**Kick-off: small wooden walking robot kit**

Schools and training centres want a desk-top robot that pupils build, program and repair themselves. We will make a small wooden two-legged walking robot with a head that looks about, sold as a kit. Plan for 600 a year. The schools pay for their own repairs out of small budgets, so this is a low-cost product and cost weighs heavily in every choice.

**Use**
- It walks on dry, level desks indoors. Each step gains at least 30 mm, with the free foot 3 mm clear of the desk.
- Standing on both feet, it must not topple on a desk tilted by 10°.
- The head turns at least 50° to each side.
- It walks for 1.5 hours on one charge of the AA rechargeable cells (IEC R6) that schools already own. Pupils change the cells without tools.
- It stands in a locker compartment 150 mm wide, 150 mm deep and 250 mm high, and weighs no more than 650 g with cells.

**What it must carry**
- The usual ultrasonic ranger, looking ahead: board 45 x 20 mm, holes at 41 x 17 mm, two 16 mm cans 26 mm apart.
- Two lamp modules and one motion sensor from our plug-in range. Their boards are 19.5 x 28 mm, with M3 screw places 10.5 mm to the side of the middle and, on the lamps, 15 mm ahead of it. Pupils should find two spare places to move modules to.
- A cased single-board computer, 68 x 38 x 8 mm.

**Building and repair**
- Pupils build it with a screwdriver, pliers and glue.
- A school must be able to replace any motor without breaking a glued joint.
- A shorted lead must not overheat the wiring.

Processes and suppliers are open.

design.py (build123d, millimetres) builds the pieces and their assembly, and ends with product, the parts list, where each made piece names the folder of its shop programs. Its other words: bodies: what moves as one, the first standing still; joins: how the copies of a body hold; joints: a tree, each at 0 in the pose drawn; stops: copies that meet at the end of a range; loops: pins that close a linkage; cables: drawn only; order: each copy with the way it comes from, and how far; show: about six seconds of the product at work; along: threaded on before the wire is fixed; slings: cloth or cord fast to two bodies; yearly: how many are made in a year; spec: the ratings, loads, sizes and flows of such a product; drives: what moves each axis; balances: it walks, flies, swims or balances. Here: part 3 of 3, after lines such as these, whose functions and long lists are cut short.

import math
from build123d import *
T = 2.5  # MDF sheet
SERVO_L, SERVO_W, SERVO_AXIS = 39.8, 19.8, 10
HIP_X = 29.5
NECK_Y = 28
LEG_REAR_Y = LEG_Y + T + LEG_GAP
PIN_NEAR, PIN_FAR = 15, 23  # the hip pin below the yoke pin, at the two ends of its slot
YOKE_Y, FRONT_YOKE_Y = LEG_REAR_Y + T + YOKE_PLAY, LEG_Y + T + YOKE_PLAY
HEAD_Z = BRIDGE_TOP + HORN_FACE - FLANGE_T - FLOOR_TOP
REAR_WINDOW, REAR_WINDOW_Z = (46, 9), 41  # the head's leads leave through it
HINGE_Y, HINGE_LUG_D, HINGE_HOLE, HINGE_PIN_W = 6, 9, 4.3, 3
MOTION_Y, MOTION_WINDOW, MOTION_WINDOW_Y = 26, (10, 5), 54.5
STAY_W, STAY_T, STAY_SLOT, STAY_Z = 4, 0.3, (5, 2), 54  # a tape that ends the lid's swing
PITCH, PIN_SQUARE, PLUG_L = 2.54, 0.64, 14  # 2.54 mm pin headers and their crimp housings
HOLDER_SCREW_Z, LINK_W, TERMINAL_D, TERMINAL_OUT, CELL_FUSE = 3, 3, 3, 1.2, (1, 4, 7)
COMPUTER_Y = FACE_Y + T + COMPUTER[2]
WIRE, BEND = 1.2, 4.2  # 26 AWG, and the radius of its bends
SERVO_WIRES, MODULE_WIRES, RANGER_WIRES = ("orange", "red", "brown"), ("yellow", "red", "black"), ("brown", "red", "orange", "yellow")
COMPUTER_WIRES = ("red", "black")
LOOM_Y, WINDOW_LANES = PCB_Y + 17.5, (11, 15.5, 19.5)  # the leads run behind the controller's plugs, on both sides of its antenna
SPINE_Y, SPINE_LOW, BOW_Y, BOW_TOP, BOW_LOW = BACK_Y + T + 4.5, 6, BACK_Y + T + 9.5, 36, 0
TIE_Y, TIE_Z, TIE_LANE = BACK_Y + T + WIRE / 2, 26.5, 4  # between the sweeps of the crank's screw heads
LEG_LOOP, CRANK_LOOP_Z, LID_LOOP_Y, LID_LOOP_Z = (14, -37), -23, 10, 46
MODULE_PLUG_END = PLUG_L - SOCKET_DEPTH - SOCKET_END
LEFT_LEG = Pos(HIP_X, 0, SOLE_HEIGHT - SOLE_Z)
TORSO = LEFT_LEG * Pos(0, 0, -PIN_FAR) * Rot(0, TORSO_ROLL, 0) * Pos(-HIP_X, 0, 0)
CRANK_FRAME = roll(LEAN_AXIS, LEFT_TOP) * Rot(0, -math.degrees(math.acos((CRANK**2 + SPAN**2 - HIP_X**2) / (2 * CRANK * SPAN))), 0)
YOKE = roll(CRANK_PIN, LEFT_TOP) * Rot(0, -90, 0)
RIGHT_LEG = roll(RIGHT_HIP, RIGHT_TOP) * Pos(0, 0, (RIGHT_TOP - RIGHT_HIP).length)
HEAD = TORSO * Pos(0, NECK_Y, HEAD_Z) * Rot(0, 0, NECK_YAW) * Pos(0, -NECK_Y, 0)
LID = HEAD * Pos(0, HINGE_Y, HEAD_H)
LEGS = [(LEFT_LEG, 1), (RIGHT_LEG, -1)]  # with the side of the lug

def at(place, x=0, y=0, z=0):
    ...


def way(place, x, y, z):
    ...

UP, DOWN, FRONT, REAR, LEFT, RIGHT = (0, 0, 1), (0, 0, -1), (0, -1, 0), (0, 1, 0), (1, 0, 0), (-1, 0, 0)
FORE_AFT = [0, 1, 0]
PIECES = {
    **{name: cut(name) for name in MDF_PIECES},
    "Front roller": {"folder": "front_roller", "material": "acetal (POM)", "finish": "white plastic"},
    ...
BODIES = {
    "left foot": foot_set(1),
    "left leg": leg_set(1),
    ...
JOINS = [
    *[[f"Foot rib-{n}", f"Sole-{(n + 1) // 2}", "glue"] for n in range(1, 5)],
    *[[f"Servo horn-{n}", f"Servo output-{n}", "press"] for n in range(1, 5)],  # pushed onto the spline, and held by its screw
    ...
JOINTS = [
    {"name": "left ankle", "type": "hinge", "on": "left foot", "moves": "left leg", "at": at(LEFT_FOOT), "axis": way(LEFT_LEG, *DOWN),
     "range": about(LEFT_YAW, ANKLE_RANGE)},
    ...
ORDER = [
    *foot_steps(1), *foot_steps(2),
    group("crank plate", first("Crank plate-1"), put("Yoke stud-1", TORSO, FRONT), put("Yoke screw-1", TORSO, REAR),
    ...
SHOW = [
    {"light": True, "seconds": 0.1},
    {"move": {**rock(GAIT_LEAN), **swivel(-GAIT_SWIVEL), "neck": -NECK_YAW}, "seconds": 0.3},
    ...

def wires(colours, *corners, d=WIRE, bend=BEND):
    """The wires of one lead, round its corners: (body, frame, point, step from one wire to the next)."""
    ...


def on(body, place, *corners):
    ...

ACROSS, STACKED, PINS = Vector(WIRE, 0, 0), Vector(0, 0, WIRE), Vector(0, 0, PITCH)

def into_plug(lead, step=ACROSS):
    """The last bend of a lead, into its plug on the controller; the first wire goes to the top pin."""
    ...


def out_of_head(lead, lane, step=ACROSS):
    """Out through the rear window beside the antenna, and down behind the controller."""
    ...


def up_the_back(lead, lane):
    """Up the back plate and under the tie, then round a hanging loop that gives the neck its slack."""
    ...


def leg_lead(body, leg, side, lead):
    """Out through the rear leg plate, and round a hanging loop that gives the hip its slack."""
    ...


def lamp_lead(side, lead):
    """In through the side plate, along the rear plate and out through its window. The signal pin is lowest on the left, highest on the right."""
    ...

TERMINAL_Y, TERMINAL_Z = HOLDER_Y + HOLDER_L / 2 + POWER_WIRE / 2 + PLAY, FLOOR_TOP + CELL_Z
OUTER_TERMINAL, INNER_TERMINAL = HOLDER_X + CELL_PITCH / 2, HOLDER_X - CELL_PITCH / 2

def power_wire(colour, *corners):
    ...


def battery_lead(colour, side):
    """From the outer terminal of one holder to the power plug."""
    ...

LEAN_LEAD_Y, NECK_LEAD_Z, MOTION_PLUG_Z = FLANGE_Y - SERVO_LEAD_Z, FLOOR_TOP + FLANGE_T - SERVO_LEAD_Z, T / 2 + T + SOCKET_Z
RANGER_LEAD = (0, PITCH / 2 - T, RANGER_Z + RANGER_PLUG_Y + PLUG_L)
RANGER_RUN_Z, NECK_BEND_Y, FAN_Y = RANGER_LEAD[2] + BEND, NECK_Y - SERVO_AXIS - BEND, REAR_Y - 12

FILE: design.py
CABLES = [
    *leg_lead("left leg", *LEGS[0], "left foot"), *leg_lead("right leg", *LEGS[1], "right foot"),
    *wires(SERVO_WIRES, *on("crank", CRANK_FRAME, ((0, LEAN_LEAD_Y, 1 - SERVO_AXIS), ACROSS), ((0, LEAN_LEAD_Y, CRANK_LOOP_Z), ACROSS),
                            ((0, SPINE_Y, CRANK_LOOP_Z), ACROSS)),
           *up_the_back("lean", 0)),
    *wires(SERVO_WIRES, *on("head", HEAD, ((0, NECK_Y - SERVO_AXIS + 1, NECK_LEAD_Z), ACROSS), ((0, NECK_BEND_Y, NECK_LEAD_Z), ACROSS),
                            ((0, NECK_BEND_Y, REAR_WINDOW_Z), ACROSS), ((-STAY_W, FAN_Y, REAR_WINDOW_Z), ACROSS)),
           *out_of_head("neck", -WINDOW_LANES[0])),
    *wires(RANGER_WIRES, *on("torso", TORSO, (RANGER_LEAD, (PITCH, 0, 0)), ((0, RANGER_LEAD[1], RANGER_RUN_Z), (PITCH, 0, 0)),
                             ((0, NECK_Y, RANGER_RUN_Z), ACROSS), ((0, BOW_Y + 2, RANGER_RUN_Z), ACROSS), ((0, BOW_Y + 2, BOW_LOW + 2), ACROSS)),
           *on("head", HEAD, ((-TIE_LANE, LOOM_Y, BOW_LOW + 2 - HEAD_Z), ACROSS)), *into_plug("ranger", (0, 0, 0))),
    *lamp_lead(1, "left lamp"), *lamp_lead(-1, "right lamp"),
    *wires(MODULE_WIRES, *on("lid", LID, ((0, MOTION_Y + MODULE_PLUG_END, MOTION_PLUG_Z), (-PITCH, 0, 0)),
                             ((0, MOTION_WINDOW_Y, MOTION_PLUG_Z), (-PITCH, 0, 0)),
                             ((0, MOTION_WINDOW_Y, -BEND), -ACROSS), ((0, LID_LOOP_Y, -BEND), -ACROSS)),
           *on("head", HEAD, ((0, HINGE_Y + LID_LOOP_Y, LID_LOOP_Z), -ACROSS),  # a loop that gives the lid its slack
               ((STAY_W, FAN_Y, REAR_WINDOW_Z + 1), -ACROSS)),
           *out_of_head("motion", WINDOW_LANES[0], -ACROSS)),
    *wires(COMPUTER_WIRES, *on("head", HEAD, ((2 * STAY_W, COMPUTER_Y, REAR_WINDOW_Z), ACROSS), ((2 * STAY_W, FAN_Y, REAR_WINDOW_Z), ACROSS)),
           *out_of_head("computer", WINDOW_LANES[1])),
    *battery_lead("black", 1), *battery_lead("red", -1),
    *power_wire("red", *[(side * (INNER_TERMINAL - TERMINAL_D / 2), TERMINAL_Y, TERMINAL_Z) for side in (1, -1)]),  # the holders in series
]

product = {
    "name": "Small wooden biped walking robot kit",
    "yearly": 600,
    "pieces": PIECES,
    "bodies": BODIES,
    "joins": JOINS,
    "joints": JOINTS,
    "loops": [{"between": ["yoke", "left leg"], "at": at(LEFT_LEG, 0, YOKE_Y + T / 2), "axis": FORE_AFT},
              {"between": ["right leg", "torso"], "type": "slot", "at": at(TORSO, -HIP_X, LEG_REAR_Y + T / 2), "axis": FORE_AFT,
               "along": way(RIGHT_LEG, *UP)},
              *[{"between": ["front yoke", body], "type": "slot", "at": at(leg, 0, FRONT_YOKE_Y + T / 2), "axis": FORE_AFT, "along": way(YOKE, *LEFT)}
                for body, leg in (("left leg", LEFT_LEG), ("right leg", RIGHT_LEG))]],
    "stops": [{"joint": "lid", "at": 0, "between": ["Lid-1", "Head rear-1"]},
              *[{"joint": "left hip.slide", "at": end, "between": ["Front roller-1", "Leg plate-1"]} for end in (0, PIN_FAR - PIN_NEAR)]],
    "slings": [["Lid stay-1", "head", "lid"]],  # past upright, the lid's weight keeps it open on its stay
    # Peak is the servo's stall torque at 4.8 V, rated is half of it, and the speed is without load.
    "drives": [{"joint": joint, "by": [f"Servo case-{n}", f"Servo output-{n}"], "rated": 0.16, "peak": 0.32, "speed": 260}
               for n, joint in enumerate(("left ankle", "right ankle", "lean", "neck"), 1)],
    "balances": True,
    # Rails: 4.8 V from four AA NiMH cells in two holders, each with a resettable fuse between its cells; 3.8 A for a moment with all servos
    #        stalled; through the keyed power plug, the controller's fuse, and two transistors, which the power switch works and which block
    #        reversed cells;
    #        5.1 V, 0.3 A, from the controller's step-up converter, whether the servo rail sags to 3.3 V or fresh cells hold it at 6.2;
    #        3.3 V, 0.5 A, from the controller's regulator, which the USB socket also feeds.
    # Left foot, right foot, lean and neck servo: each has its own driver and potentiometer, takes 4.8 V (0.8 A stalled) and a pulse
    #        from a servo port with its own 1 A resettable fuse, by a three-wire lead. No brakes; the power switch, behind the head, stops all four.
    #        The controller measures each port's current and switches all four servos off when one stays stalled.
    # Ranger: 5 V through a 50 mA fuse, trigger and echo, four wires to its own port.
    # Lamps and motion sensor: 3.3 V, which the regulator limits, and one signal each, on the sensor ports. With its parts in view and
    #        its tip up, a module has signal (yellow), supply (red) and ground (black) from left to right; they go to pins 1, 2 and 3.
    # Computer: 5 V through a 0.5 A fuse, two wires to its own port; it talks to the controller by Wi-Fi.
    # Every plug on the controller is keyed and fits only its own kind of port. The ranger has a plain pin header, as it is sold.
    # Bought leads are longer than their ways
    "cables": CABLES,
    "order": ORDER,
    "show": SHOW,
    "spec": {"grams": 510, "volts": 4.8, "watts": 4, "run_hours": 1.5},
}
